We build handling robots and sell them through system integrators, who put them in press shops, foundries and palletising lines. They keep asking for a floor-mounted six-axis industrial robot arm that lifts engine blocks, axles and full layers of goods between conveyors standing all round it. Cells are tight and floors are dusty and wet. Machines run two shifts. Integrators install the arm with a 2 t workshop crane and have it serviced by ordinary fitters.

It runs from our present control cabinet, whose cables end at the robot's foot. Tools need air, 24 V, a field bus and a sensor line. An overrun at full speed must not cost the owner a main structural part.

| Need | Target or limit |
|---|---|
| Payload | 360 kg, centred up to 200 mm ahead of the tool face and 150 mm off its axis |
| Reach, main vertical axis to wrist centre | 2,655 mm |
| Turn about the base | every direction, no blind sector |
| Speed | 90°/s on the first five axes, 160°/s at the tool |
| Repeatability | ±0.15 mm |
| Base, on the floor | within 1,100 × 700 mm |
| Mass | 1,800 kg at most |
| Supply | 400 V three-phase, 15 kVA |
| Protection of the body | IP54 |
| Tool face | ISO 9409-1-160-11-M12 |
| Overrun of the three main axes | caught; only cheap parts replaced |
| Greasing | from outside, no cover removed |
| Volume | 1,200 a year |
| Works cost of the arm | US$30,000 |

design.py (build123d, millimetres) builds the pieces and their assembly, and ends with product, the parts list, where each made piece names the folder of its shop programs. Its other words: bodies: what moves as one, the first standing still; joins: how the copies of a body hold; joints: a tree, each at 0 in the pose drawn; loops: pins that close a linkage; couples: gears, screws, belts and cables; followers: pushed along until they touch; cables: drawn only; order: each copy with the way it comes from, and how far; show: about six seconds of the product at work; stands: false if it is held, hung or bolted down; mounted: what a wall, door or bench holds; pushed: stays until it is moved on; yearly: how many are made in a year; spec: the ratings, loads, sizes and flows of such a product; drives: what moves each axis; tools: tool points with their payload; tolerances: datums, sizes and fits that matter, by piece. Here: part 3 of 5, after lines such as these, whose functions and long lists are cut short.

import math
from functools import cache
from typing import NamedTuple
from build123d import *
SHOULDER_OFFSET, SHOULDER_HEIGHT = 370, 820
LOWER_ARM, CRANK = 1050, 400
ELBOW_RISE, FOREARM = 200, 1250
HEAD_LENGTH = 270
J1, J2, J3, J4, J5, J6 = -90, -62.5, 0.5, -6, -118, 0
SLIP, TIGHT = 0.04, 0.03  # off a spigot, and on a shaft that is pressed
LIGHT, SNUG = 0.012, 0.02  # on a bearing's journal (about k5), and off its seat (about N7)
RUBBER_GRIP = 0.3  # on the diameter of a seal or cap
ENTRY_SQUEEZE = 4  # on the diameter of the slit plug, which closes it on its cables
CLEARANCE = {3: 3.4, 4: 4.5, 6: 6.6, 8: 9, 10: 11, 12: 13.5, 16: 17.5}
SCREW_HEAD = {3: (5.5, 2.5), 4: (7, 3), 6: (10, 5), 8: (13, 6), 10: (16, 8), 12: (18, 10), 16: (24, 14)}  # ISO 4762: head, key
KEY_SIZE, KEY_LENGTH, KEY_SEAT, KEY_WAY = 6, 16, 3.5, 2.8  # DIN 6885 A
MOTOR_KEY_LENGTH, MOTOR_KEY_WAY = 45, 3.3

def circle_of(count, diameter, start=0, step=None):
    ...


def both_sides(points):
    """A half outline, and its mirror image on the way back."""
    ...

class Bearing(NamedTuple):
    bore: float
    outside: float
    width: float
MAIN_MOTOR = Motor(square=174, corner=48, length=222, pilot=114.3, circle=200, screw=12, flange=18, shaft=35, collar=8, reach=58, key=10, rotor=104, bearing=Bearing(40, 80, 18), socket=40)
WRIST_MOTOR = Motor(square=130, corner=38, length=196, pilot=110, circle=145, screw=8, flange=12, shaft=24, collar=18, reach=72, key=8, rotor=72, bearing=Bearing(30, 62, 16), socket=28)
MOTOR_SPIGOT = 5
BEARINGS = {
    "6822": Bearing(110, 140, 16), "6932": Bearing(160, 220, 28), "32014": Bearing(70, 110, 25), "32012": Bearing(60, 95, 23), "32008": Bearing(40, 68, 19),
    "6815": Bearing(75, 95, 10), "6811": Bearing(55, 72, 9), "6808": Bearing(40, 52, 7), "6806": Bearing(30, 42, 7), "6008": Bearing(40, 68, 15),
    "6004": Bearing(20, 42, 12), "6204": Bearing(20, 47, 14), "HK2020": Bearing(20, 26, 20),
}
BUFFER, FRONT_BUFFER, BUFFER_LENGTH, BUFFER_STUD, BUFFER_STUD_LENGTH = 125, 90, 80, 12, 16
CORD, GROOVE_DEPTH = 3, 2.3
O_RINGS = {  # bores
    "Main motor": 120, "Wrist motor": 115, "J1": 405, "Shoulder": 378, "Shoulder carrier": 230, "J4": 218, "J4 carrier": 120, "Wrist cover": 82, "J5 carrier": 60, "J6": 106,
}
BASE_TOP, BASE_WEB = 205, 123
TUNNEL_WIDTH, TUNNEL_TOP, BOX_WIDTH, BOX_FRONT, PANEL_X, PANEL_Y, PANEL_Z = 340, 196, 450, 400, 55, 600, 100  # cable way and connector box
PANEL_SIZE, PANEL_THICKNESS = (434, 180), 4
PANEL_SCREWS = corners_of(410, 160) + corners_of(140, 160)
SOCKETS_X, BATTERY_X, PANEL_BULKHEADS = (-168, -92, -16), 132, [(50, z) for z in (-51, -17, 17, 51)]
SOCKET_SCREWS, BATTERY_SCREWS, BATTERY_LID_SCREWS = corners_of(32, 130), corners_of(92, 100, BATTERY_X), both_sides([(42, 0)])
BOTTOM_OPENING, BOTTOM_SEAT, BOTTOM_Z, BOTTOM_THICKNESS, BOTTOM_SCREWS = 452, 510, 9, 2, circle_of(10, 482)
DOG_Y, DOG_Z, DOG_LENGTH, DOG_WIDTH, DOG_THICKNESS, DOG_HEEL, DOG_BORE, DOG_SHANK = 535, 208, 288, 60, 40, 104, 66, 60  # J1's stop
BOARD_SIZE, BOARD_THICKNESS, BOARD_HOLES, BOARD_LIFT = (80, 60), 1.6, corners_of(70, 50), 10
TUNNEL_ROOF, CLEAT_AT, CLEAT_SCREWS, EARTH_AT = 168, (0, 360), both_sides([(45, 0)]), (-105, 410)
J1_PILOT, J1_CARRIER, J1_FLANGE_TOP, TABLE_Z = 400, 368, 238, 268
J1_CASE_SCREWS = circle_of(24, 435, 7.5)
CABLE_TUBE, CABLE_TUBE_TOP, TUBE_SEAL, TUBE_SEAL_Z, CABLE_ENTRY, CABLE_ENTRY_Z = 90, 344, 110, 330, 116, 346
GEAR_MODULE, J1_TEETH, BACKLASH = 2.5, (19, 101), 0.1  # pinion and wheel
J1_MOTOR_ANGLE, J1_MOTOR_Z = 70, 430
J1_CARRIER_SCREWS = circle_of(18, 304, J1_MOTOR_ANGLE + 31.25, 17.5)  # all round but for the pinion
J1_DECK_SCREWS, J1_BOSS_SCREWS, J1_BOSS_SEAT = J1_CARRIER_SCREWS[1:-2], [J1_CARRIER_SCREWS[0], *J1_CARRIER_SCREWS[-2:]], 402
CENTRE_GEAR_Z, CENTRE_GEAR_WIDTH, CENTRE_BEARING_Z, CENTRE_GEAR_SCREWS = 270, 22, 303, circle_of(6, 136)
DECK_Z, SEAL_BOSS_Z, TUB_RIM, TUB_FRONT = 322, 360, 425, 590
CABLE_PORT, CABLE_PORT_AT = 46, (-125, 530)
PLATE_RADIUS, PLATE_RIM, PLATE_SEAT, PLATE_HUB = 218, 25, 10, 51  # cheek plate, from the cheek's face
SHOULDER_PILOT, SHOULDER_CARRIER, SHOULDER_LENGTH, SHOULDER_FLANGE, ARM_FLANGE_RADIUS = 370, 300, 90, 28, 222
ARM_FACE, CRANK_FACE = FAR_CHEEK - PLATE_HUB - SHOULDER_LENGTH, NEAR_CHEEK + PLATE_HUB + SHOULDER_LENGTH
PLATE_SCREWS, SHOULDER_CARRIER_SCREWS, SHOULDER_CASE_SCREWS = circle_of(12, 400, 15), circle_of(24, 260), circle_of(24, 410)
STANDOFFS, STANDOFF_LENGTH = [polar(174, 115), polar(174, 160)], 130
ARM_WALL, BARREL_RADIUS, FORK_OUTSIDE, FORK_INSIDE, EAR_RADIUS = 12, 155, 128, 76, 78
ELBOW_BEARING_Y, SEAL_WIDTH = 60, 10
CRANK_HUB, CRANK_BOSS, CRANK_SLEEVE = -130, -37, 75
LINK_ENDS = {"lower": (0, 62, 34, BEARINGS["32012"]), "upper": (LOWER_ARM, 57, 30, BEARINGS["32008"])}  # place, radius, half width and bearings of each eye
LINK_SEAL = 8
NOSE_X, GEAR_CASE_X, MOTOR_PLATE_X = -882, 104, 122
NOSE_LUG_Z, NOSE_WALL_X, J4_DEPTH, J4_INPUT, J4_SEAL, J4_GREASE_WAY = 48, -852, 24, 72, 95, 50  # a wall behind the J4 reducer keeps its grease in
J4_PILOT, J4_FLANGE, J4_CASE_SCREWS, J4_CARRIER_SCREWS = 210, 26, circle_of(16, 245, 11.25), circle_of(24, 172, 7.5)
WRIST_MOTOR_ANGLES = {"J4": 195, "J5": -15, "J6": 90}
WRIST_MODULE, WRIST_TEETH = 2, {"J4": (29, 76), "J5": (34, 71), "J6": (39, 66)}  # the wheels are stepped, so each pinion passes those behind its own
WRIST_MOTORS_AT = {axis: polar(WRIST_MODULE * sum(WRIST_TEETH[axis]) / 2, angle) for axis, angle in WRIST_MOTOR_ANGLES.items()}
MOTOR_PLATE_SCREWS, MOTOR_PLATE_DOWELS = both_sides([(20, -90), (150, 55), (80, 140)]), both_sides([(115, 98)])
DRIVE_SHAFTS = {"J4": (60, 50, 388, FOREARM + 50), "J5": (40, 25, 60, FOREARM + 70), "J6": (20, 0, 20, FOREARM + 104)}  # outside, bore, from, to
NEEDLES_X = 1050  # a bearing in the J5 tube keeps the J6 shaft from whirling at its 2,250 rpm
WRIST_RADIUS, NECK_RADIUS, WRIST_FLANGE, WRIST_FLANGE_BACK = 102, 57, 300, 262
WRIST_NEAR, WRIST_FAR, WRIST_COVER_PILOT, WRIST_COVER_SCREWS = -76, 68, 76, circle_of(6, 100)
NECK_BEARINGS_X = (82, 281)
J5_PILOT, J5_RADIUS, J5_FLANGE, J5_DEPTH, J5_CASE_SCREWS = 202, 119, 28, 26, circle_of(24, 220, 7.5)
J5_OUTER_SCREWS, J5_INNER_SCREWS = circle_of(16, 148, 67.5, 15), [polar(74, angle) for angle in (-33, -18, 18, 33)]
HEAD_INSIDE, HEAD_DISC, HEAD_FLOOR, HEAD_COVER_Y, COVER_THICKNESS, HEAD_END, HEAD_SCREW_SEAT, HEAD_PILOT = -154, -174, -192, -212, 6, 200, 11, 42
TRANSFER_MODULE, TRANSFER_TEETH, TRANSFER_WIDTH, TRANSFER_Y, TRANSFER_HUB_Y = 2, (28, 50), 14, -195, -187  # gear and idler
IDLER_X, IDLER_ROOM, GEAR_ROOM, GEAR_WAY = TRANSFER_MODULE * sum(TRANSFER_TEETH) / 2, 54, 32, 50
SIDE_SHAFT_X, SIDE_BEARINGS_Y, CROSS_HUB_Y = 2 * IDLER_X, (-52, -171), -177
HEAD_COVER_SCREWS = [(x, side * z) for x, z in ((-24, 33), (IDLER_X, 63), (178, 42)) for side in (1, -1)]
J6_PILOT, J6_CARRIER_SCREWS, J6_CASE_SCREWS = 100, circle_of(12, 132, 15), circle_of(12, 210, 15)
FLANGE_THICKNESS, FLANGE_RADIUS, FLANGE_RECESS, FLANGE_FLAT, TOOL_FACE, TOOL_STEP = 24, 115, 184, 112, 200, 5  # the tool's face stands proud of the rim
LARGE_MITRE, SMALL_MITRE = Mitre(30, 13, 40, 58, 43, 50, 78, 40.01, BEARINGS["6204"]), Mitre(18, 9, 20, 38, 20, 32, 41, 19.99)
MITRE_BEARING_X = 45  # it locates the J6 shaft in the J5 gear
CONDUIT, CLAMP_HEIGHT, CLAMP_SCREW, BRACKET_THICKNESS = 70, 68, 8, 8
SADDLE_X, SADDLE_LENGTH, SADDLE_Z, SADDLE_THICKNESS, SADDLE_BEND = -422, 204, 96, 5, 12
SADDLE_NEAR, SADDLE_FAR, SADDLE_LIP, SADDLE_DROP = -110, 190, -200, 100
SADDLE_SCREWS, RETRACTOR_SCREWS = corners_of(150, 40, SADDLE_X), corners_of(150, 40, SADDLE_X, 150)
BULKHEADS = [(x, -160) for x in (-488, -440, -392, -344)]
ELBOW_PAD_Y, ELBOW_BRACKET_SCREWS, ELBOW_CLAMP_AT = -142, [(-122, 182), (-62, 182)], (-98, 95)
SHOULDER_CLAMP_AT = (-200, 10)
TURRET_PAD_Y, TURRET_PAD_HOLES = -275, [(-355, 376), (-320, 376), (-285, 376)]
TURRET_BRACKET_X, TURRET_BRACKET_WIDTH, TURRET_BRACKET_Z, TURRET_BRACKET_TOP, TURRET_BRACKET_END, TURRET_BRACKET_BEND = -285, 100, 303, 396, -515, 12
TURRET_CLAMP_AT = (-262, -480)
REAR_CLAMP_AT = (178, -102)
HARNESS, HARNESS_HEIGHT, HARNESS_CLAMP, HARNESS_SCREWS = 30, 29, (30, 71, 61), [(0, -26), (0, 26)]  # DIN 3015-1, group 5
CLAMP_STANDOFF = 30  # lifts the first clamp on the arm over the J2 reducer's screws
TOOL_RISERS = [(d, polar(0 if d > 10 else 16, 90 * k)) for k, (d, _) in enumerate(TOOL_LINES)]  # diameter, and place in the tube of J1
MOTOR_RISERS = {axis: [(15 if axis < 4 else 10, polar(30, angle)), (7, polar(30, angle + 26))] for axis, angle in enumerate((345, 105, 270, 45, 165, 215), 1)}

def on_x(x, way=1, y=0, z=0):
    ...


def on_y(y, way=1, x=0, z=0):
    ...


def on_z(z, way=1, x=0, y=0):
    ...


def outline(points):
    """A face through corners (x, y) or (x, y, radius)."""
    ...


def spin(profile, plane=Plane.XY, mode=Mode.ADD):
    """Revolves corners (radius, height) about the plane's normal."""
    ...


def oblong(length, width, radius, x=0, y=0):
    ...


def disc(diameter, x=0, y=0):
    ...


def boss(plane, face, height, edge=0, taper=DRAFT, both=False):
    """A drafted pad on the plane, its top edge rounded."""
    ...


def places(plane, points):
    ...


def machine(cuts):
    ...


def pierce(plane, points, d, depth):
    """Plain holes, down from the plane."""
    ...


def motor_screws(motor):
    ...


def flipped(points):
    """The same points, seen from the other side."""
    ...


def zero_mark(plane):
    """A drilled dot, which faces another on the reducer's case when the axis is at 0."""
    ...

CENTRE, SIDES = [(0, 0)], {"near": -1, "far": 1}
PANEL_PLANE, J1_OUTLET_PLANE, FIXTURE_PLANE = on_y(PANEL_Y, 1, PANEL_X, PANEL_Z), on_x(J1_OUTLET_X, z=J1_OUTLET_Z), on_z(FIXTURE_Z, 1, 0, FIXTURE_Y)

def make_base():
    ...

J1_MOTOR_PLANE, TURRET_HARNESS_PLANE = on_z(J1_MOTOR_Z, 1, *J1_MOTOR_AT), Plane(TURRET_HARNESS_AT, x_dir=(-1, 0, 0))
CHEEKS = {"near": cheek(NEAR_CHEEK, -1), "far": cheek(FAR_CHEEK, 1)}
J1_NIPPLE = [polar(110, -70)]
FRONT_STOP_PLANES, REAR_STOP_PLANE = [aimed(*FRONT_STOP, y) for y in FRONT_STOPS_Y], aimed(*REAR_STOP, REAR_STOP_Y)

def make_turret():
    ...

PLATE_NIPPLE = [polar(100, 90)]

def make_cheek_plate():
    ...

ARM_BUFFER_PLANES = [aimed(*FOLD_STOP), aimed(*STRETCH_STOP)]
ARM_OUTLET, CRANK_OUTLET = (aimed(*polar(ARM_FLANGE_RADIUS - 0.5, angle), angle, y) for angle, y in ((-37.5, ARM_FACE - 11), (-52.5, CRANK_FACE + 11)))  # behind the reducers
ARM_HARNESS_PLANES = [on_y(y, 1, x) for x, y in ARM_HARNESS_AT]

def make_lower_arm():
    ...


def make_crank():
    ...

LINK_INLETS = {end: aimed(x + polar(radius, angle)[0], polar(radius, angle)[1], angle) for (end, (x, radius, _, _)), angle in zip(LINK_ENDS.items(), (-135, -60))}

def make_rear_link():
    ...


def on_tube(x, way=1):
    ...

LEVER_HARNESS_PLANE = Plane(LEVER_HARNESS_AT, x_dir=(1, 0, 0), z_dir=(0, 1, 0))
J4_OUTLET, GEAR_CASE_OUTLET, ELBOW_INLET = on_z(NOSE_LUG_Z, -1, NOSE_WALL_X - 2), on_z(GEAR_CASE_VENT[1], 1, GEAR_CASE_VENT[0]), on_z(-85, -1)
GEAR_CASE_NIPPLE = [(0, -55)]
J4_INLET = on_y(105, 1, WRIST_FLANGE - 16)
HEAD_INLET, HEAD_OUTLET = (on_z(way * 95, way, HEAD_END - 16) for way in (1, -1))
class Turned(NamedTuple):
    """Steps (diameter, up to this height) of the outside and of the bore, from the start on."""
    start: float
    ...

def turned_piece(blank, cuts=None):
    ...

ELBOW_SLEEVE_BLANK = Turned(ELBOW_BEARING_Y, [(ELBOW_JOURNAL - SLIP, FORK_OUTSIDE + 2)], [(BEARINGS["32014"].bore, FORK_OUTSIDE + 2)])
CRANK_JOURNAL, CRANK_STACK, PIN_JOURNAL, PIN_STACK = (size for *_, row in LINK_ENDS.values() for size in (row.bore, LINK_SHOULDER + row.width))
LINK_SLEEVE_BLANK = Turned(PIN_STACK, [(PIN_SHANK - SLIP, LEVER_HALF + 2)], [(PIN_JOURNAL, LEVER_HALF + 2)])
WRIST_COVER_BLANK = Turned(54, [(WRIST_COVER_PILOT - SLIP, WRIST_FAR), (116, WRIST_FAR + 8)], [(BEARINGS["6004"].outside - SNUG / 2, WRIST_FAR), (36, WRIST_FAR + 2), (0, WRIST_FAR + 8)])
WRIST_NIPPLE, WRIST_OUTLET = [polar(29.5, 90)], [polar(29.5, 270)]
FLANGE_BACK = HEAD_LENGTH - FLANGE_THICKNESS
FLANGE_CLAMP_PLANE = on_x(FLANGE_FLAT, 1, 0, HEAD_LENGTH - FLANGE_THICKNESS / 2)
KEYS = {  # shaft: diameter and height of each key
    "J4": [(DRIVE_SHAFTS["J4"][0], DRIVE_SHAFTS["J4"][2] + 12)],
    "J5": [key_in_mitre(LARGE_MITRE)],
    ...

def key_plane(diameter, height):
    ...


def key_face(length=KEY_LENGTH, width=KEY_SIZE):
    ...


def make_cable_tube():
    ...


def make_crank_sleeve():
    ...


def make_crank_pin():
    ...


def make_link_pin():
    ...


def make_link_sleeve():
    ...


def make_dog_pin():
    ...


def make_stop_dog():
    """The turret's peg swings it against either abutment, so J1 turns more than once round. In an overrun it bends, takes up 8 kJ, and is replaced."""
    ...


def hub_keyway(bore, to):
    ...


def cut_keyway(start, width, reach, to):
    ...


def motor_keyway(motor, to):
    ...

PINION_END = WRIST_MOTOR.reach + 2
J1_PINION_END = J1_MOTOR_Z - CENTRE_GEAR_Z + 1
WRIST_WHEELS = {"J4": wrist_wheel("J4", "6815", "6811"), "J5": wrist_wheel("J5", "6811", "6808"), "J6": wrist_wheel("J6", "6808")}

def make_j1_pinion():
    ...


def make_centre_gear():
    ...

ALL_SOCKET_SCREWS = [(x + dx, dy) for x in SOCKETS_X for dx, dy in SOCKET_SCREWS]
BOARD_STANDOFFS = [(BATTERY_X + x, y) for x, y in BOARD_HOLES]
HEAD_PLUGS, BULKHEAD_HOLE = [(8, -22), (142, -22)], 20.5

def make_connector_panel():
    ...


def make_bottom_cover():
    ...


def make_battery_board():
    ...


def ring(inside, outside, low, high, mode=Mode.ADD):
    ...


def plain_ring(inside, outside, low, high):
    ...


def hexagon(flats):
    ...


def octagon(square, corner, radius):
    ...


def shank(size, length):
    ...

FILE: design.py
@cache
def make_cap_screw(size, length):
    head, key = SCREW_HEAD[size]
    with BuildPart() as part:
        spin([*shank(size, length), (size / 2, 0), (head / 2, 0), (head / 2, 0.9 * size), (0.44 * head, size), (0, size)])
        extrude(on_z(size) * hexagon(key), -0.55 * size, mode=Mode.SUBTRACT)
    return part.part


@cache
def make_countersunk_screw(size, length):
    with BuildPart() as part:
        spin([*shank(size, length), (size / 2, -0.62 * size), (1.12 * size, 0), (0, 0)])
        extrude(hexagon(SCREW_HEAD[size][1] - 1), -0.4 * size, mode=Mode.SUBTRACT)
    return part.part


def make_grease_plug():
    with BuildPart() as part:
        spin([*shank(8, 6), (4, 0), (0, 0)])
        extrude(hexagon(4), -3, mode=Mode.SUBTRACT)
    return part.part


def make_grease_nipple():
    with BuildPart() as part:
        spin([*shank(8, 7), (4, 1), (2.4, 1), (2.4, 9), (3.3, 11), (2.2, 14), (0, 14)])
        extrude(hexagon(10), 5)
    return part.part


def make_key():
    with BuildPart() as part:
        extrude(key_face(), KEY_SIZE)
    return part.part


def make_dowel():
    return turned_piece(Turned(0, [(8, 20)], [], 0.8))


def make_diamond_pin():
    """Its head bears on two narrow lands, which leave 0.09 of play each way toward the round dowel."""
    with BuildPart() as part:
        spin(Turned(0, [(8 + SNUG, 12), (8 - SLIP, 20)], [], 0.8).profile())
        with BuildSketch(on_z(12)):
            Circle(6)
            add(outline(both_sides([(0, -5.6), (3, 0), (0, 5.6)])), mode=Mode.SUBTRACT)
        extrude(amount=8, mode=Mode.SUBTRACT)
    return part.part


def make_standoff(size, length, stud):
    with BuildPart() as part:
        extrude(hexagon(round(1.9 * size)), length)
        spin([*shank(size, stud), (size / 2, 0), (0, 0)])
        pierce(on_z(length), CENTRE, size, 2 * size)
    return part.part


def make_circlip():
    with BuildPart() as part:
        ring(36.5, 44.5, 0, 1.75)
        cut_keyway(0, 8, 24, 1.75)
    return part.part


@cache
def make_bearing_ring(number, inner):
    """The inner ring carries the row of balls or rollers; a cone's large end is at z = 0."""
    bore, outside, width = BEARINGS[number]
    if number.startswith("32"):
        race = [(0.5, 0), (0.5, 0.1), (0.82, 0.1), (0.58, 0.9), (0.3, 0.9), (0.3, 1)] if inner else [(0.855, 0), (0.555, 1)]
    else:
        race = [(0.33, 0), (0.33, 0.25), (0.64, 0.25), (0.78, 0.4), (0.78, 0.6), (0.64, 0.75), (0.33, 0.75), (0.33, 1)] if inner else [(0.65, 0), (0.65, 0.25), (0.79, 0.4), (0.79, 0.6), (0.65, 0.75), (0.65, 1)]
    seat, eased_seat = (bore / 2, bore / 2 + 0.4) if inner else (outside / 2, outside / 2 - 0.4)
    with BuildPart() as part:
        spin([(seat, 0.4), (eased_seat, 0), *((bore / 2 + share * (outside - bore) / 2, along * width) for share, along in race), (eased_seat, width), (seat, width - 0.4)])
    return part.part


def make_needle_cup():
    bore, outside, width = BEARINGS["HK2020"]
    return turned_piece(Turned(0, [(outside + SNUG, width)], [(bore + 1, 1), (outside - 2, width - 1), (bore + 1, width)], 0.2))


def make_needle_cage():
    bore, outside, width = BEARINGS["HK2020"]
    return plain_ring(bore + 2 * SLIP, outside - 2 - SLIP, 1.1, width - 1.1)


def make_lip_seal(bore, outside, width):
    r, rim = bore / 2, (outside + RUBBER_GRIP) / 2
    with BuildPart() as part:
        spin([(r, 2), (r + 3, 2), (r + 3, width - 2), (rim - 2, width - 2), (rim - 2, 0), (rim, 0), (rim, width), (r + 1, width), (r, 4)])
    return part.part


def make_lock_nut(nut):
    """Its locking insert and the set screw that presses it onto the thread are left out"""
    with BuildPart() as part:
        spin(Turned(0, [(nut.outside - 5, 2), (nut.outside, nut.height)], [(nut.thread, nut.height)]).profile())
        with PolarLocations(nut.outside / 2, 4):
            Box(5, 6, 2 * nut.height, mode=Mode.SUBTRACT)
    return part.part


def make_cable_entry():
    """A slit rubber plug that turns with the turret, and closes the tube of J1 round the cables."""
    with BuildPart() as part:
        ring(0, CABLE_ENTRY + ENTRY_SQUEEZE, CABLE_ENTRY_Z, SEAL_BOSS_Z)
        for d, at in [*TOOL_RISERS, *(line for pair in MOTOR_RISERS.values() for line in pair)]:
            pierce(on_z(SEAL_BOSS_Z), [at], d, SEAL_BOSS_Z - CABLE_ENTRY_Z)
    return part.part


def o_ring_groove(name, way=1, at=0):
    bore = O_RINGS[name]
    ring(bore - 1, bore + 2 * CORD + 1, at, at + way * GROOVE_DEPTH, Mode.SUBTRACT)


def make_o_ring(name):
    with BuildPart() as part:
        Torus((O_RINGS[name] + CORD) / 2, CORD / 2)
    return part.part


ENCODER_SOCKET, SOCKET_HEIGHT, ENCODER_CAP = 16, 12, 86


def power_socket(motor):
    return on_y(motor.square / 2 + 8, 1, 0, 45 - motor.length)


def encoder_socket(motor):
    return on_y(ENCODER_CAP / 2 + 4, 1, 0, -motor.length - cap_length(motor) + 20)


def cap_length(motor):
    return 58 if motor is MAIN_MOTOR else 44


def motor_bearing_heights(motor):
    return -8 - motor.bearing.width, 42 - motor.length


def make_motor_stator(motor):
    """Flange, wound stator and rear shield; the shaft points to +z."""
    rear, seat, bore, journal = -motor.length, motor.bearing.outside / 2, motor.rotor / 2 + 1, motor.bearing.bore / 2 + 0.3
    front_bearing, rear_bearing = motor_bearing_heights(motor)
    with BuildPart() as part:
        extrude(octagon(motor.square, motor.screw - 2, 3), -motor.flange)
        extrude(octagon(motor.square - 4, motor.corner, 4), rear + 1)
        extrude(octagon(motor.square, motor.corner + 2, 4), -motor.flange - 22)
        extrude(on_z(rear) * octagon(motor.square, motor.corner + 2, 4), 72)
        spin([(0, 0), (motor.pilot / 2 - SLIP / 2, 0), (motor.pilot / 2 - SLIP / 2, MOTOR_SPIGOT - 1), (motor.pilot / 2 - 1, MOTOR_SPIGOT), (0, MOTOR_SPIGOT)])
        extrude(power_socket(motor) * oblong(motor.socket + 14, motor.socket + 14, 4), -10)
        extrude(power_socket(motor) * disc(motor.socket), SOCKET_HEIGHT)
        spin([(0, rear), (11, rear), (11, rear + 4), (bore, rear + 4), (bore, rear + 36), (seat - 5, rear + 36), (seat - 5, rear_bearing), (seat, rear_bearing), (seat, rear + 62),
              (bore, rear + 62), (bore, front_bearing - 2), (seat, front_bearing - 2), (seat, -8), (journal, -8), (journal, MOTOR_SPIGOT), (0, MOTOR_SPIGOT)], mode=Mode.SUBTRACT)
        pierce(Plane.XY, motor_screws(motor), CLEARANCE[motor.screw], motor.flange)
        o_ring_groove("Main motor" if motor is MAIN_MOTOR else "Wrist motor", -1)
    return part.part

def make_motor_rotor(motor):
    """Keyed shaft, magnet drum and brake disc."""
    rear, journal, drum, shaft = -motor.length, motor.bearing.bore / 2 - SLIP, motor.rotor / 2, (motor.shaft - SLIP / 2) / 2
    with BuildPart() as part:
        spin([(0, rear - 18), (10, rear - 18), (10, rear + 24), (drum - 8, rear + 24), (drum - 8, rear + 28), (journal, rear + 28), (journal, rear + 66), (drum, rear + 66), (drum, -32),
              (journal, -32), (journal, motor.collar), (shaft, motor.collar), (shaft, motor.reach - 1), (shaft - 1, motor.reach), (0, motor.reach)])
        extrude(key_plane(motor.shaft, motor.reach - 3 - MOTOR_KEY_LENGTH / 2) * key_face(MOTOR_KEY_LENGTH, motor.key - SLIP), KEY_SEAT + 3)
        pierce(on_z(motor.reach), CENTRE, 8, 22)
    return part.part


def make_motor_brake(motor):
    with BuildPart() as part:
        ring(motor.bearing.bore + 2, motor.rotor + 2, 4 - motor.length, 36 - motor.length)
        ring(0, motor.rotor - 14, 23.7 - motor.length, 28.3 - motor.length, Mode.SUBTRACT)
    return part.part


def make_motor_encoder(motor):
    with BuildPart() as part:
        ring(0, 66, -motor.length - 28, -motor.length)
        ring(0, 21, -motor.length - 20, -motor.length, Mode.SUBTRACT)
    return part.part


def make_motor_cap(motor):
    back = on_z(-motor.length, -1)
    with BuildPart() as part:
        add(boss(back, disc(ENCODER_CAP), cap_length(motor), edge=9, taper=3))
        if motor is MAIN_MOTOR:
            add(boss(back, octagon(motor.square - 2, motor.corner + 1, 10), 22, edge=6, taper=8))
            extrude(back.offset(cap_length(motor)) * oblong(50, 26, 3), -1.5, mode=Mode.SUBTRACT)
            pierce(back.offset(22), circle_of(4, 108, 45), 9, 4)
        extrude(encoder_socket(motor) * oblong(24, 24, 3), -12)
        extrude(encoder_socket(motor) * disc(ENCODER_SOCKET), SOCKET_HEIGHT)
        extrude(back * disc(70), cap_length(motor) - 6, mode=Mode.SUBTRACT)
    return part.part


def plug_outlet(thread):
    return on_x(1.5 * thread, 1, 0, SOCKET_HEIGHT + 0.8 * thread)


def make_plug(thread):
    """An angled, keyed plug with its coupling nut."""
    r, outlet = thread / 2, plug_outlet(thread)
    top = outlet.origin.Z + r + 2
    with BuildPart() as part:
        spin([(0, SOCKET_HEIGHT), (r, SOCKET_HEIGHT), (r, 2), (r + 4, 2), (r + 4, SOCKET_HEIGHT + 3), (r + 1, SOCKET_HEIGHT + 3), (r + 1, top, 0.4 * r), (0, top)])
        extrude(outlet * disc(0.8 * thread), -outlet.origin.X)
    return part.part


class Reducer(NamedTuple):
    """A cycloidal unit: the case's and the carrier's turned shapes, and the two main bearings between them."""
    case: Turned
    carrier: Turned
    bearing: Bearing
    bearing_heights: tuple


J1_REDUCER = Reducer(
    Turned(142, [(380, BASE_TOP - 12), (J1_PILOT - SLIP, BASE_TOP), (470, J1_FLANGE_TOP), (J1_PILOT, 258)], [(336, 258)], 1),
    Turned(140, [(334, 259), (J1_CARRIER - SLIP, TABLE_Z)], [(124, 254), (160, TABLE_Z)], 1), Bearing(334.1, 368, 24), (150, 226))
SHOULDER_REDUCER = Reducer(
    Turned(-8, [(SHOULDER_PILOT - SLIP, 0), (440, SHOULDER_FLANGE), (SHOULDER_PILOT, 82)], [(0, -3), (302, 82)], 1),
    Turned(-2, [(SHOULDER_CARRIER - SLIP, SHOULDER_LENGTH)], [(42, 74), (60, SHOULDER_LENGTH)], 1), Bearing(300.1, 344, 22), (4, 54))
J4_LENGTH = FOREARM + NOSE_X - WRIST_FLANGE
J4_REDUCER = Reducer(
    Turned(-J4_DEPTH, [(J4_PILOT - SLIP, 0), (264, J4_FLANGE), (226, J4_LENGTH - 2)], [(192, J4_LENGTH - 2)], 1),
    Turned(-J4_DEPTH, [(190, J4_LENGTH), (BEARINGS["6008"].outside - SLIP, J4_LENGTH + 3.8)], [(74, 40), (60, J4_LENGTH + 3.8)]), Bearing(190.1, 216, 16), (3, 46))
J5_LENGTH = WRIST_NEAR - HEAD_INSIDE
J5_REDUCER = Reducer(
    Turned(-J5_DEPTH, [(J5_PILOT - SLIP, 0), (2 * J5_RADIUS, J5_FLANGE), (J5_PILOT, J5_LENGTH - 2)], [(168, J5_LENGTH - 2)], 0.8),
    Turned(-J5_DEPTH, [(166, J5_LENGTH), (HEAD_PILOT - SLIP, J5_LENGTH + 2.8)], [(90, 2 - J5_DEPTH), (62, 3), (56.1, 23.9), (64, 34.1), (56.1, 66), (36, J5_LENGTH + 2.8)]), Bearing(166.1, 192, 18), (-20, 52))
J6_FLANGE = FLANGE_BACK - HEAD_END
J6_REDUCER = Reducer(
    Turned(2, [(194, J6_FLANGE - 20), (232, J6_FLANGE), (FLANGE_RECESS - SLIP, J6_FLANGE + 3)], [(162, J6_FLANGE), (0, J6_FLANGE + 3)], 1),
    Turned(-5, [(J6_PILOT - SLIP, 0), (160, J6_FLANGE - 1)], [(40.1, 5.9), (48, 16.1), (40.1, J6_FLANGE - 1)]), Bearing(160.1, 180, 12), (6, 30))
J6_SCREW_SEAT = 35


def make_main_bearing(reducer):
    return plain_ring(reducer.bearing.bore, reducer.bearing.outside, 0, reducer.bearing.width)


def case_with_seats(reducer):
    spin(reducer.case.profile())
    for z in reducer.bearing_heights:
        ring(reducer.bearing.bore, reducer.bearing.outside, z, z + reducer.bearing.width, Mode.SUBTRACT)


def make_j1_reducer_case():
    with BuildPart() as part:
        case_with_seats(J1_REDUCER)
        pierce(on_z(J1_FLANGE_TOP), J1_CASE_SCREWS, CLEARANCE[16], J1_FLANGE_TOP - BASE_TOP)
        o_ring_groove("J1", at=BASE_TOP)
    return part.part


def make_j1_reducer_carrier():
    with BuildPart() as part:
        spin(J1_REDUCER.carrier.profile())
        pierce(on_z(TABLE_Z), J1_CARRIER_SCREWS, 16, 32)
    return part.part


def make_j1_reducer_input():
    with BuildPart() as part:
        spin(Turned(200, [(122, 256), (156, CENTRE_GEAR_Z), (100 - SLIP, CENTRE_GEAR_Z + 6)], [(94, CENTRE_GEAR_Z + 6)]).profile())
        pierce(on_z(CENTRE_GEAR_Z), CENTRE_GEAR_SCREWS, 6, 12)
    return part.part


def make_shoulder_reducer_case():
    with BuildPart() as part:
        case_with_seats(SHOULDER_REDUCER)
        pierce(on_z(SHOULDER_FLANGE), SHOULDER_CASE_SCREWS, CLEARANCE[12], SHOULDER_FLANGE)
        o_ring_groove("Shoulder")
    return part.part


def make_shoulder_reducer_carrier():
    with BuildPart() as part:
        spin(SHOULDER_REDUCER.carrier.profile())
        pierce(on_z(SHOULDER_LENGTH), SHOULDER_CARRIER_SCREWS, 16, 34)
        o_ring_groove("Shoulder carrier", -1, SHOULDER_LENGTH)
        pierce(on_z(SHOULDER_LENGTH), circle_of(3, 170, 90), 12, SHOULDER_LENGTH + 2)  # the grease passes along the three cranks
    return part.part


SHOULDER_INPUT_SEAT, SHOULDER_INPUT_END = 141, 153


def make_shoulder_reducer_input():
    with BuildPart() as part:
        spin(Turned(MAIN_MOTOR.collar, [(54, 70), (40, SHOULDER_INPUT_END)], [(MAIN_MOTOR.shaft, 60), (CLEARANCE[8], SHOULDER_INPUT_SEAT), (15, SHOULDER_INPUT_END)]).profile())
        cut_keyway(MAIN_MOTOR.collar, *motor_keyway(MAIN_MOTOR, 57))
    return part.part


def make_j4_reducer_case():
    with BuildPart() as part:
        case_with_seats(J4_REDUCER)
        pierce(on_z(J4_FLANGE), J4_CASE_SCREWS, CLEARANCE[10], J4_FLANGE)
        o_ring_groove("J4")
        machine({"zero mark": zero_mark(on_y(113, 1, 0, J4_LENGTH - 7))})
    return part.part


def make_j4_reducer_carrier():
    with BuildPart() as part:
        spin(J4_REDUCER.carrier.profile())
        pierce(on_z(J4_LENGTH), J4_CARRIER_SCREWS, 10, 21)
        o_ring_groove("J4 carrier", -1, J4_LENGTH)
        pierce(on_z(J4_LENGTH), [(J4_GREASE_WAY, 0)], 8, J4_LENGTH + J4_DEPTH)
    return part.part


def make_j4_reducer_input():
    tube, bore, start, _ = DRIVE_SHAFTS["J4"]
    with BuildPart() as part:
        spin(Turned(start - 58, [(J4_INPUT, start + 25)], [(bore, start), (tube, start + 25)]).profile())
        cut_keyway(start, *hub_keyway(tube, start + 25))
    return part.part


def make_j5_reducer_case():
    with BuildPart() as part:
        case_with_seats(J5_REDUCER)
        pierce(on_z(J5_FLANGE), J5_CASE_SCREWS, CLEARANCE[8], J5_FLANGE)
        pierce(on_z(J5_FLANGE), J5_CASE_SCREWS, 14, 8)
        machine({"zero mark": zero_mark(on_x(J5_PILOT / 2, 1, 0, J5_LENGTH - 7))})
    return part.part


def make_j5_reducer_carrier():
    with BuildPart() as part:
        spin(J5_REDUCER.carrier.profile())
        pierce(on_z(J5_LENGTH), J5_OUTER_SCREWS + J5_INNER_SCREWS, 10, 21)
        o_ring_groove("J5 carrier", -1, J5_LENGTH)
    return part.part


def make_j5_reducer_input():
    with BuildPart() as part:
        spin(Turned(DRIVE_SHAFTS["J5"][2], [(LARGE_MITRE.shaft, LARGE_MITRE.back), (56, 100), (62, 110), (56, 140)], [(24, 140)]).profile())
        extrude(key_plane(*KEYS["J5"][0]) * key_face(), KEY_SIZE)
    return part.part


def make_j6_reducer_case():
    with BuildPart() as part:
        case_with_seats(J6_REDUCER)
        pierce(on_z(J6_FLANGE), J6_CASE_SCREWS, 8, 20)
        pierce(on_z(J6_REDUCER.case.end), J6_CARRIER_SCREWS, 18, 3)
        machine({"zero mark": zero_mark(on_x(97, 1, 0, 7))})
    return part.part


def make_j6_reducer_carrier():
    with BuildPart() as part:
        spin(J6_REDUCER.carrier.profile())
        pierce(on_z(J6_SCREW_SEAT), J6_CARRIER_SCREWS, CLEARANCE[10], J6_SCREW_SEAT)
        pierce(on_z(J6_SCREW_SEAT, -1), J6_CARRIER_SCREWS, 18, 13)
        o_ring_groove("J6")
    return part.part


def make_j6_reducer_input():
    with BuildPart() as part:
        spin(Turned(SMALL_MITRE.front, [(SMALL_MITRE.shaft, SMALL_MITRE.back), (40, 50), (46, 60), (40, 89)]).profile())
        extrude(key_plane(*KEYS["J6"][0]) * key_face(), KEY_SIZE)
    return part.part


def make_buffer(diameter):
    with BuildPart() as part:
        spin([*shank(BUFFER_STUD, BUFFER_STUD_LENGTH), (BUFFER_STUD / 2, 0), (diameter / 2, 0), (diameter / 2, BUFFER_LENGTH, 10), (0, BUFFER_LENGTH)])
    return part.part


def make_conduit_clamp():
    """A hinged clamp on an oblong foot; the conduit runs along x, and one screw holds the foot."""
    with BuildPart() as part:
        spin([(CONDUIT / 2 + 4, -24), (48, -24), (50, -13), (58, -11, 3), (58, 11, 3), (50, 13), (48, 24), (CONDUIT / 2 + 4, 24), (CONDUIT / 2 + 1, 0)], on_x(0, 1, 0, CLAMP_HEIGHT))
        extrude(oblong(20, 50, 5), 24)
        extrude([on_z(CLAMP_HEIGHT - 14) * oblong(18, 22, 4, 0, y) for y in (-58, 58)], 28)  # hinge and latch
        pierce(on_z(2 * CLAMP_HEIGHT), CENTRE, 15, 2 * CLAMP_HEIGHT - CLAMP_FOOT)
        pierce(on_z(CLAMP_FOOT), CENTRE, CLEARANCE[CLAMP_SCREW], CLAMP_FOOT)
    return part.part


def make_conduit_sleeve():
    """The end piece that grips the conduit's ribs and swivels in its clamp."""
    bore = CONDUIT / 2 + 4
    with BuildPart() as part:
        spin([(bore, -24), (46, -24), (44, -40), (48, -44), (48, -62), (45, -66), (45, -96), (47, -98), (47, -118, 3), (bore, -118)], on_x(0, 1, 0, CLAMP_HEIGHT))
    return part.part


CLAMP_FOOT, RETRACTOR_Y, RETRACTOR_EYE = 12, 150, (-790, -62)


def make_retractor():
    """The spring unit that keeps the wrist's conduit short: a channel with a guide eye ahead of it."""
    x, z = RETRACTOR_EYE
    with BuildPart() as part:
        extrude(on_x(-680) * oblong(84, 108, 8, RETRACTOR_Y, -54), 640)
        extrude(on_x(x) * oblong(30, 12, 3, RETRACTOR_Y, -104), 130)
        spin([(CONDUIT / 2 + 4, -22), (50, -22, 5), (50, 22, 5), (CONDUIT / 2 + 4, 22), (CONDUIT / 2 + 1, 0)], on_x(x, 1, RETRACTOR_Y, z))
        extrude(on_x(x - 30) * disc(CONDUIT + 3, RETRACTOR_Y, z), 800, mode=Mode.SUBTRACT)
        extrude(oblong(170, 56, 12, -215, RETRACTOR_Y), -60, mode=Mode.SUBTRACT)
        pierce(Plane.XY, RETRACTOR_SCREWS, 8, 16)
    return part.part


BULKHEAD_ENDS = (-70, 40)


def make_bulkhead_fitting():
    low, high = BULKHEAD_ENDS
    with BuildPart() as part:
        spin(Turned(low, [(18, -30), (20, 1), (24, high - 10), (20, high)], [(8, high)], 1).profile())
        extrude((hexagon(27) - disc(12)).face(), 9)
    return part.part


def make_nut(size, flats, height):
    with BuildPart() as part:
        extrude(hexagon(flats), height)
        pierce(on_z(height), CENTRE, size, height)
    return part.part


def make_harness_clamp():
    """Both halves with their rubber insert and cover plate; the harness runs along x."""
    length, width, height = HARNESS_CLAMP
    with BuildPart() as part:
        extrude(oblong(length, width, 5), height)
        pierce(on_x(length / 2, 1, 0, HARNESS_HEIGHT), CENTRE, HARNESS, length)
        pierce(on_z(height), HARNESS_SCREWS, CLEARANCE[6], height)
    return part.part


def make_cable_cleat():
    """It hangs from the roof of the base's cable way, and keeps J1's twist from the sockets."""
    with BuildPart() as part:
        extrude(oblong(110, 30, 5), -116)
        pierce(on_y(15, 1, 0, PANEL_Z - TUNNEL_ROOF), CENTRE, 76, 30)
        pierce(Plane.XY, CLEAT_SCREWS, 8, 16)
    return part.part


def make_grommet():
    r = CABLE_PORT / 2
    with BuildPart() as part:
        spin([(r - 3, 0), (r + 1, 0), (r + 1, GROMMET_LENGTH, 1), (r - 3, GROMMET_LENGTH, 1)])
    return part.part


GROMMET_LENGTH, GROMMETS_Y = 44, (-322, 238)


def make_panel_socket():
    with BuildPart() as part:
        extrude(oblong(44, 144, 4), 4)
        extrude(oblong(43, 120, 5), 29)
        extrude(on_z(12) * oblong(57, 70, 2), 14)  # locking lever
        extrude(oblong(34, 111, 3), -22)
        extrude(on_z(29) * oblong(35, 112, 3), -14, mode=Mode.SUBTRACT)
        pierce(on_z(4), SOCKET_SCREWS, CLEARANCE[4], 4)
    return part.part


CELL, CELL_LENGTH = 34.2, 61.5  # IEC R20
CELL_Z, BATTERY_LID, BATTERY_LID_THICKNESS = 21, 38.2, 5


def battery_box_outline():
    with BuildSketch() as sketch:
        RectangleRounded(80, 132, 8)
        with Locations(BATTERY_LID_SCREWS):
            Circle(7)
    return sketch.face()


def make_battery_box():
    with BuildPart() as part:
        extrude(oblong(102, 112, 4), 4)
        extrude(battery_box_outline(), BATTERY_LID)
        pierce(on_z(BATTERY_LID), BATTERY_LID_SCREWS, 4, 14)
        extrude([on_z(CELL_Z - CELL / 2) * oblong(CELL + 0.2, 2 * CELL_LENGTH, 0.3, x) for x in (-18, 18)], BATTERY_LID, mode=Mode.SUBTRACT)
        pierce(on_z(4), [(x - BATTERY_X, y) for x, y in BATTERY_SCREWS], CLEARANCE[4], 4)
    return part.part


def make_battery_lid():
    with BuildPart() as part:
        extrude(on_z(BATTERY_LID) * battery_box_outline(), BATTERY_LID_THICKNESS)
        pierce(on_z(BATTERY_LID + BATTERY_LID_THICKNESS), BATTERY_LID_SCREWS, CLEARANCE[4], BATTERY_LID_THICKNESS)
    return part.part


def make_cell():
    return turned_piece(Turned(0, [(CELL, CELL_LENGTH - 1.5), (9, CELL_LENGTH)]))



def turn(angle):
    return Rot(0, 0, angle)


def lift(height):
    return Pos(0, 0, height)


def meshed(angle, teeth, other_teeth, toward=0):
    """The angle at which a gear meshes with one that stands at the given angle."""
    return toward + 180 + (180 + (toward - angle) * teeth) / other_teeth


def within(frame, plane, points=CENTRE):
    return [frame * place for place in places(plane, points)]


def back_to_back(frame, half):
    return [frame * side * lift(-half) for side in (FLOOR, FLIP)]


FLOOR, FLIP = Location(), Rot(180, 0, 0)
SHOULDER = Pos(-SHOULDER_OFFSET, 0, SHOULDER_HEIGHT)
IN_ARM = SHOULDER * Rot(0, -90 - J2, 0)
IN_CRANK = SHOULDER * Rot(0, J3, 0)
IN_LINK = Pos((IN_CRANK * Pos(CRANK, 0, 0)).position) * Rot(0, -90 - J2, 0)
IN_FOREARM = Pos((IN_ARM * Pos(LOWER_ARM, 0, 0)).position) * Rot(0, J3, 0)
IN_WRIST = IN_FOREARM * Pos(-FOREARM, 0, ELBOW_RISE) * Rot(J4, 0, 0)
IN_HEAD = IN_WRIST * Rot(0, 180 + J5, 0)

AT_PANEL = PANEL_PLANE.location
AT_BOARD = AT_PANEL * Pos(BATTERY_X, 0, -BOARD_LIFT) * FLIP
AT_BATTERY = AT_PANEL * Pos(BATTERY_X, 0, PANEL_THICKNESS)
AT_CHEEKS = [CHEEKS["far"].location, CHEEKS["near"].location]  # J2 first, then J3
AT_CASES = [IN_ARM * on_y(ARM_FACE).location, IN_CRANK * on_y(CRANK_FACE, -1).location]
AT_ELBOW = IN_ARM * on_y(0, 1, LOWER_ARM).location
AT_PINS = [frame * on_y(0, 1, CRANK).location for frame in (IN_CRANK, IN_FOREARM)]
AT_LOCK_NUTS = {"Elbow": AT_ELBOW * lift(ELBOW_SLEEVE_BLANK.end), "Crank": AT_PINS[0] * lift(-CRANK_BOSS), "Link": AT_PINS[1] * lift(LINK_SLEEVE_BLANK.end)}
AT_DOG = Pos(0, DOG_Y, DOG_Z) * turn(-90)
AT_TUBE = IN_FOREARM * on_tube(0).location
AT_DOWELS = within(AT_TUBE, on_z(GEAR_CASE_X - 12), MOTOR_PLATE_DOWELS)
AT_NOSE = IN_FOREARM * on_tube(NOSE_X, -1).location
AT_J5_CASE = IN_WRIST * on_y(WRIST_NEAR, -1).location
AT_WRIST_COVER = IN_WRIST * on_y(0).location
AT_HEAD_COVER = IN_HEAD * on_y(HEAD_COVER_Y, -1).location
AT_J6 = IN_HEAD * on_x(0).location
AT_SADDLE = IN_FOREARM * lift(ELBOW_RISE + SADDLE_Z)

SHAFT_ANGLE, CROSS_ANGLE = 180, 180 / SMALL_MITRE.teeth
IDLER_ANGLE = meshed(180 + J5 - CROSS_ANGLE, *TRANSFER_TEETH)
SIDE_ANGLE = meshed(IDLER_ANGLE, *TRANSFER_TEETH[::-1])
AT_SHAFTS = IN_WRIST * on_x(0).location * turn(SHAFT_ANGLE)
AT_WHEELS, AT_NEEDLES = AT_SHAFTS * lift(FOREARM), AT_SHAFTS * lift(NEEDLES_X)
AT_J5_INPUT = IN_WRIST * on_y(0, -1).location * turn(180 / LARGE_MITRE.teeth)
AT_CROSS_SHAFT = AT_WRIST_COVER * turn(CROSS_ANGLE)
AT_IDLER = IN_HEAD * on_y(0, -1, IDLER_X).location * turn(IDLER_ANGLE)
AT_SIDE_SHAFT = IN_HEAD * on_y(0, -1, SIDE_SHAFT_X).location * turn(SIDE_ANGLE)
AT_J6_INPUT = AT_J6 * lift(SIDE_SHAFT_X) * turn(180 - SIDE_ANGLE + CROSS_ANGLE)
AT_KEYS = [at * key_plane(*key).location for at, keys in zip((AT_SHAFTS, AT_SHAFTS, AT_SHAFTS, AT_CROSS_SHAFT, AT_SIDE_SHAFT), KEYS.values()) for key in keys]

AT_MAIN_MOTORS = [J1_MOTOR_PLANE.location * FLIP * turn(-90), AT_CHEEKS[0] * lift(PLATE_SEAT) * FLIP * turn(180), AT_CHEEKS[1] * lift(PLATE_SEAT) * FLIP]
AT_MAIN_ROTORS = [J1_MOTOR_PLANE.location * turn(meshed(0, *J1_TEETH[::-1], J1_MOTOR_ANGLE)) * FLIP, *AT_MAIN_MOTORS[1:]]
AT_WRIST_MOTORS = [AT_TUBE * Pos(*p, MOTOR_PLATE_X) * FLIP * turn(180) for p in WRIST_MOTORS_AT.values()]
AT_WRIST_ROTORS = [AT_TUBE * Pos(*WRIST_MOTORS_AT[axis], MOTOR_PLATE_X) * turn(meshed(SHAFT_ANGLE + J4, *WRIST_TEETH[axis][::-1], angle)) * FLIP for axis, angle in WRIST_MOTOR_ANGLES.items()]
MOTORS = [(at, MAIN_MOTOR) for at in AT_MAIN_MOTORS] + [(at, WRIST_MOTOR) for at in AT_WRIST_MOTORS]
PLUG_ANGLES = (180, 180, 0, 90, 180, 180)
AT_POWER_PLUGS = [at * power_socket(motor).location * turn(angle) for (at, motor), angle in zip(MOTORS, PLUG_ANGLES)]
AT_ENCODER_PLUGS = [at * encoder_socket(motor).location * turn(angle) for (at, motor), angle in zip(MOTORS, PLUG_ANGLES)]
AT_CLAMPS = [
    Pos(*REAR_CLAMP_AT, J1_MOTOR_Z) * turn(-38),
    Pos(*TURRET_CLAMP_AT, TURRET_BRACKET_Z) * turn(190),
    AT_CHEEKS[1] * Pos(*SHOULDER_CLAMP_AT, PLATE_RIM + STANDOFF_LENGTH + BRACKET_THICKNESS) * turn(32),
    IN_FOREARM * on_y(ELBOW_PAD_Y - BRACKET_THICKNESS, -1, *ELBOW_CLAMP_AT).location * turn(90),
    AT_J6 * FLANGE_CLAMP_PLANE.location * turn(90),
]
HARNESS_CLAMPS = {  # name: body, place
    "Turret": ("turret", TURRET_HARNESS_PLANE.location),
    "Shoulder": ("lower arm", IN_ARM * ARM_HARNESS_PLANES[0].location * lift(CLAMP_STANDOFF)),
    "Elbow": ("lower arm", IN_ARM * ARM_HARNESS_PLANES[1].location),
    "Lever": ("forearm", IN_FOREARM * LEVER_HARNESS_PLANE.location),
}

BEARING_PLACES = {  # name: number, places, body of the inner rings, body of the outer rings
    "Centre bearing": ("6822", [lift(CENTRE_BEARING_Z)], "J1 input", "turret"),
    "Crank bearing": ("6932", within(SHOULDER, on_y(-FORK_OUTSIDE)), "crank", "lower arm"),
    "Elbow bearing": ("32014", back_to_back(AT_ELBOW, ELBOW_BEARING_Y), "lower arm", "forearm"),
    "Lower link bearing": ("32012", back_to_back(AT_PINS[0], CRANK_STACK), "crank", "link"),
    "Upper link bearing": ("32008", back_to_back(AT_PINS[1], PIN_STACK), "forearm", "link"),
    "J4 wheel bearing": ("6815", [AT_WHEELS * lift(WRIST_WHEELS["J4"].blank.start)], "J4 shaft", "forearm"),
    "J5 wheel bearing": ("6811", [AT_WHEELS * lift(WRIST_WHEELS["J5"].blank.start)], "J5 wheel", "J4 shaft"),
    "J6 wheel bearing": ("6808", [AT_WHEELS * lift(WRIST_WHEELS["J6"].blank.start)], "J6 wheel", "J5 wheel"),
    "Plate bearing": ("6808", [AT_WHEELS * lift(GEAR_CASE_X)], "J6 wheel", "forearm"),
    "Neck bearing": ("6008", [AT_SHAFTS * lift(x) for x in NECK_BEARINGS_X], "J5 shaft", "wrist"),
    "Mitre bearing": ("6204", [AT_SHAFTS * lift(MITRE_BEARING_X)], "J6 shaft", "J5 shaft"),
    "Cover bearing": ("6004", [AT_CROSS_SHAFT * lift(WRIST_FAR - BEARINGS["6004"].width)], "cross shaft", "wrist"),
    "Head bearing": ("6806", [AT_CROSS_SHAFT * lift(HEAD_FLOOR)], "cross gear", "head"),
    "Idler bearing": ("6004", [AT_IDLER * lift(-TRANSFER_Y)], "head", "idler"),
    "Side bearing": ("6004", [AT_SIDE_SHAFT * lift(-y) for y in SIDE_BEARINGS_Y], "side shaft", "head"),
}

SCREWS = {  # name: size, length, body, places
    "J1 case screw": (16, 60, "base", places(on_z(J1_FLANGE_TOP), J1_CASE_SCREWS)),
    "Panel screw": (6, 16, "base", within(AT_PANEL, on_z(PANEL_THICKNESS), PANEL_SCREWS)),
    "Bottom cover screw": (6, 12, "base", places(on_z(BOTTOM_Z - BOTTOM_THICKNESS, -1), BOTTOM_SCREWS)),
    "Cleat screw": (8, 40, "base", places(on_z(TUNNEL_TOP, 1, *CLEAT_AT), CLEAT_SCREWS)),
    "Earth screw": (8, 40, "base", places(on_z(TUNNEL_TOP), [EARTH_AT])),
    "Socket screw": (4, 10, "base", within(AT_PANEL, on_z(PANEL_THICKNESS + 4), ALL_SOCKET_SCREWS + BATTERY_SCREWS)),
    "Battery lid screw": (4, 16, "base", within(AT_BATTERY, on_z(BATTERY_LID + BATTERY_LID_THICKNESS), BATTERY_LID_SCREWS)),
    "Board screw": (3, 6, "base", within(AT_BOARD, on_z(BOARD_THICKNESS), BOARD_HOLES)),
    "Centre gear screw": (6, 30, "J1 input", places(on_z(CENTRE_GEAR_Z + CENTRE_GEAR_WIDTH), CENTRE_GEAR_SCREWS)),
    "J1 carrier screw": (16, 80, "turret", places(on_z(DECK_Z - 2), J1_DECK_SCREWS)),
    "J1 boss screw": (16, 160, "turret", places(on_z(J1_BOSS_SEAT), J1_BOSS_SCREWS)),
    "J1 pinion screw": (8, 110, "J1 rotor", [AT_MAIN_ROTORS[0] * lift(J1_PINION_END - 10)]),
    **{f"J{k + 1} motor screw": (12, 35, "turret", within(at, on_z(-MAIN_MOTOR.flange, -1), motor_screws(MAIN_MOTOR))) for k, at in enumerate(AT_MAIN_MOTORS)},
    **{f"J{k + 2} pinion screw": (8, 100, f"J{k + 2} rotor", [at * lift(SHOULDER_INPUT_SEAT)]) for k, at in enumerate(AT_MAIN_ROTORS[1:])},
    **{f"J{k + 2} case screw": (12, 50, body, within(AT_CASES[k], on_z(SHOULDER_FLANGE), SHOULDER_CASE_SCREWS)) for k, body in enumerate(("lower arm", "crank"))},
    **{f"J{k + 2} plate screw": (16, 50, "turret", within(at, on_z(PLATE_RIM), PLATE_SCREWS)) for k, at in enumerate(AT_CHEEKS)},
    **{f"J{k + 2} carrier screw": (16, 90, "turret", within(at, on_z(PLATE_SEAT), SHOULDER_CARRIER_SCREWS)) for k, at in enumerate(AT_CHEEKS)},
    "J4 case screw": (10, 50, "forearm", within(AT_NOSE, on_z(J4_FLANGE), J4_CASE_SCREWS)),
    "Motor plate screw": (10, 35, "forearm", within(AT_TUBE, on_z(MOTOR_PLATE_X), MOTOR_PLATE_SCREWS)),
    **{f"J{k + 4} motor screw": (8, 25, "forearm", within(at, on_z(-WRIST_MOTOR.flange, -1), motor_screws(WRIST_MOTOR))) for k, at in enumerate(AT_WRIST_MOTORS)},
    **{f"J{k + 4} pinion screw": (8, 20, f"J{k + 4} rotor", [at * lift(PINION_END + 3)]) for k, at in enumerate(AT_WRIST_ROTORS)},
    "J4 carrier screw": (10, 55, "wrist", within(IN_WRIST, on_x(WRIST_FLANGE_BACK, -1), J4_CARRIER_SCREWS)),
    "J5 case screw": (8, 35, "wrist", within(AT_J5_CASE, on_z(J5_FLANGE - 8), J5_CASE_SCREWS)),
    "Wrist cover screw": (6, 16, "wrist", within(AT_WRIST_COVER, on_z(WRIST_COVER_BLANK.end), WRIST_COVER_SCREWS)),
    "J5 carrier screw": (10, 35, "head", within(IN_HEAD, on_y(HEAD_DISC, -1), J5_OUTER_SCREWS)),
    "J5 inner screw": (10, 45, "head", within(IN_HEAD, on_y(HEAD_FLOOR + HEAD_SCREW_SEAT, -1), J5_INNER_SCREWS)),
    "Head cover screw": (6, 16, "head", within(AT_HEAD_COVER, on_z(COVER_THICKNESS), HEAD_COVER_SCREWS)),
    "J6 carrier screw": (10, 50, "head", within(AT_J6, on_z(HEAD_END + J6_SCREW_SEAT), J6_CARRIER_SCREWS)),
    "Flange screw": (8, 35, "flange", within(AT_J6, on_z(HEAD_LENGTH - 9), J6_CASE_SCREWS)),
    "Saddle screw": (8, 16, "forearm", within(AT_SADDLE, on_z(SADDLE_THICKNESS), SADDLE_SCREWS)),
    "Retractor screw": (8, 16, "forearm", within(AT_SADDLE, on_z(SADDLE_THICKNESS), RETRACTOR_SCREWS)),
    "Elbow bracket screw": (10, 20, "forearm", within(IN_FOREARM, on_y(ELBOW_PAD_Y - BRACKET_THICKNESS, -1), ELBOW_BRACKET_SCREWS)),
    "Shoulder bracket screw": (10, 20, "turret", within(AT_CHEEKS[1], on_z(PLATE_RIM + STANDOFF_LENGTH + BRACKET_THICKNESS), STANDOFFS)),
    "Turret bracket screw": (10, 20, "turret", places(on_y(TURRET_PAD_Y - BRACKET_THICKNESS, -1), TURRET_PAD_HOLES[1:])),
    **{f"{name} harness screw": (6, 70, body, within(at, on_z(HARNESS_CLAMP[2]), HARNESS_SCREWS)) for name, (body, at) in HARNESS_CLAMPS.items()},
    **{f"{name} clamp screw": (CLAMP_SCREW, 25 if name in ("Rear", "Flange") else 20, body, [at * lift(CLAMP_FOOT)])
       for name, body, at in zip(("Rear", "Turret", "Shoulder", "Elbow", "Flange"), ("turret", "turret", "turret", "forearm", "flange"), AT_CLAMPS)},
}
AT_ELBOW_CAP = AT_ELBOW * lift(-FORK_OUTSIDE) * FLIP

NIPPLES = {  # what it greases: body, place
    "J1": ("turret", *places(on_z(DECK_Z), J1_NIPPLE)),
    **{f"J{k + 2}": ("turret", *within(at, on_z(PLATE_SEAT), PLATE_NIPPLE)) for k, at in enumerate(AT_CHEEKS)},
    **{f"{end} eye": ("link", *within(IN_LINK, plane)) for end, plane in LINK_INLETS.items()},
    "elbow": ("forearm", *within(IN_FOREARM, ELBOW_INLET)),
    "gear case": ("forearm", *within(AT_TUBE, on_z(MOTOR_PLATE_X), GEAR_CASE_NIPPLE)),
    "J4": ("wrist", *within(IN_WRIST, J4_INLET)),
    "J5": ("wrist", *within(AT_WRIST_COVER, on_z(WRIST_COVER_BLANK.end), WRIST_NIPPLE)),
    "J6": ("head", *within(IN_HEAD, HEAD_INLET)),
}
PLUGS = {
    "J1": ("base", J1_OUTLET_PLANE.location),
    "J2": ("lower arm", *within(IN_ARM, ARM_OUTLET)),
    "J3": ("crank", *within(IN_CRANK, CRANK_OUTLET)),
    "gear case": ("forearm", *within(IN_FOREARM, GEAR_CASE_OUTLET)),
    "J4": ("forearm", *within(IN_FOREARM, J4_OUTLET)),
    "J5": ("wrist", *within(AT_WRIST_COVER, on_z(WRIST_COVER_BLANK.end), WRIST_OUTLET)),
    "J6": ("head", *within(IN_HEAD, HEAD_OUTLET)),
    **{f"transfer {port}": ("head", at) for port, at in zip(("inlet", "outlet"), within(AT_HEAD_COVER, on_z(COVER_THICKNESS), HEAD_PLUGS))},
}
AT_BUFFERS = [REAR_STOP_PLANE.location, *(IN_ARM * plane.location for plane in ARM_BUFFER_PLANES)]
AT_BULKHEADS = within(AT_SADDLE, on_z(SADDLE_THICKNESS - SADDLE_DROP), BULKHEADS) + within(AT_PANEL, on_z(PANEL_THICKNESS), PANEL_BULKHEADS)
AT_BULKHEAD_NUTS = within(AT_SADDLE, on_z(-SADDLE_DROP, -1), flipped(BULKHEADS)) + within(AT_PANEL, on_z(0, -1), PANEL_BULKHEADS)
O_RING_LIFT = GROOVE_DEPTH / 2


def at_all(frames, shape):
    return [frame * shape for frame in frames]


def screws(name):
    size, length, _, frames = SCREWS[name]
    return at_all(frames, make_cap_screw(size, length))


def rings(name, inner):
    number, frames, _, _ = BEARING_PLACES[name]
    return at_all(frames, make_bearing_ring(number, inner))


def link_seals(end, frame, shaft):
    _, _, half, size = LINK_ENDS[end]
    return at_all([frame * side * lift(half - LINK_SEAL + 1) for side in (FLIP, FLOOR)], make_lip_seal(shaft, size.outside, LINK_SEAL - 1))


def main_bearings(reducer, *frames):
    return at_all([frame * lift(z) for frame in frames for z in reducer.bearing_heights], make_main_bearing(reducer))


def motor_bearings(motor, frames):
    return at_all([frame * lift(z) for frame in frames for z in motor_bearing_heights(motor)], plain_ring(motor.bearing.bore, motor.bearing.outside - 2 * SLIP, 0, motor.bearing.width))


if __name__ == "__main__":
    assembly = Compound(children=[
        make_base(),  # Base-1
        make_cable_tube(),  # Cable tube-1
        lift(BOTTOM_Z - BOTTOM_THICKNESS) * make_bottom_cover(),  # Bottom cover-1
        AT_DOG * make_stop_dog(),  # Stop dog-1
        Pos(0, DOG_Y) * make_dog_pin(),  # Dog pin-1
        Pos(*CLEAT_AT, TUNNEL_ROOF) * make_cable_cleat(),  # Cable cleat-1
        Pos(*EARTH_AT, TUNNEL_ROOF) * FLIP * make_nut(8, 13, 6.8),  # Earth nut-1
        AT_PANEL * make_connector_panel(),  # Connector panel-1
        *at_all(within(AT_PANEL, on_z(PANEL_THICKNESS), [(x, 0) for x in SOCKETS_X]), make_panel_socket()),  # Panel socket
        AT_BATTERY * make_battery_box(),  # Battery box-1
        AT_BATTERY * make_battery_lid(),  # Battery lid-1
        *at_all([AT_BATTERY * on_y(y, 1, x, CELL_Z).location for x in (-18, 18) for y in (-CELL_LENGTH, 0)], make_cell()),  # Backup cell
        *at_all(within(AT_PANEL, on_z(0, -1), BOARD_STANDOFFS), make_standoff(3, BOARD_LIFT, 3.5)),  # Board standoff
        AT_BOARD * make_battery_board(),  # Battery board-1
        lift(BASE_TOP + O_RING_LIFT) * make_o_ring("J1"),  # J1 O-ring-1
        make_j1_reducer_case(),  # J1 reducer case-1
        make_j1_reducer_carrier(),  # J1 reducer carrier-1
        make_j1_reducer_input(),  # J1 reducer input-1
        *main_bearings(J1_REDUCER, FLOOR),  # J1 reducer bearing
        make_centre_gear(),  # Centre gear-1
        make_turret(),  # Turret-1
        lift(TUBE_SEAL_Z) * make_lip_seal(CABLE_TUBE, TUBE_SEAL, 12),  # Tube seal-1
        make_cable_entry(),  # Cable entry seal-1
        *at_all(AT_MAIN_MOTORS, make_motor_stator(MAIN_MOTOR)),  # Main motor stator
        *at_all(AT_MAIN_ROTORS, make_motor_rotor(MAIN_MOTOR)),  # Main motor rotor
        *motor_bearings(MAIN_MOTOR, AT_MAIN_MOTORS),  # Main motor bearing
        *at_all(AT_MAIN_MOTORS, make_motor_brake(MAIN_MOTOR)),  # Main motor brake
        *at_all(AT_MAIN_MOTORS, make_motor_encoder(MAIN_MOTOR)),  # Main motor encoder
        *at_all(AT_MAIN_MOTORS, make_motor_cap(MAIN_MOTOR)),  # Main motor cap
        *at_all([at * lift(-O_RING_LIFT) for at in AT_MAIN_MOTORS], make_o_ring("Main motor")),  # Main motor O-ring
        AT_MAIN_ROTORS[0] * make_j1_pinion(),  # J1 pinion-1
        *at_all(AT_CHEEKS, make_cheek_plate()),  # Cheek plate
        *at_all(AT_CASES, make_shoulder_reducer_case()),  # Shoulder reducer case
        *at_all([at * lift(-PLATE_HUB - SHOULDER_LENGTH) for at in AT_CHEEKS], make_shoulder_reducer_carrier()),  # Shoulder reducer carrier
        *at_all(AT_MAIN_ROTORS[1:], make_shoulder_reducer_input()),  # Shoulder reducer input
        *main_bearings(SHOULDER_REDUCER, *AT_CASES),  # Shoulder reducer bearing
        *at_all([at * lift(O_RING_LIFT) for at in AT_CASES], make_o_ring("Shoulder")),  # Shoulder O-ring
        *at_all([at * lift(-PLATE_HUB - O_RING_LIFT) for at in AT_CHEEKS], make_o_ring("Shoulder carrier")),  # Shoulder carrier O-ring
        IN_ARM * make_lower_arm(),  # Lower arm-1
        *at_all([plane.location for plane in FRONT_STOP_PLANES], make_buffer(FRONT_BUFFER)),  # Front buffer
        *at_all(AT_BUFFERS, make_buffer(BUFFER)),  # Buffer
        IN_CRANK * make_crank(),  # Crank-1
        AT_PINS[0] * make_crank_pin(),  # Crank pin-1
        IN_LINK * make_rear_link(),  # Rear link-1
        AT_PINS[1] * make_link_pin(),  # Link pin-1
        AT_PINS[1] * make_link_sleeve(),  # Link sleeve-1
        *at_all(back_to_back(AT_PINS[0], 0), make_crank_sleeve()),  # Crank sleeve
        *link_seals("lower", AT_PINS[0], CRANK_SLEEVE),  # Crank seal
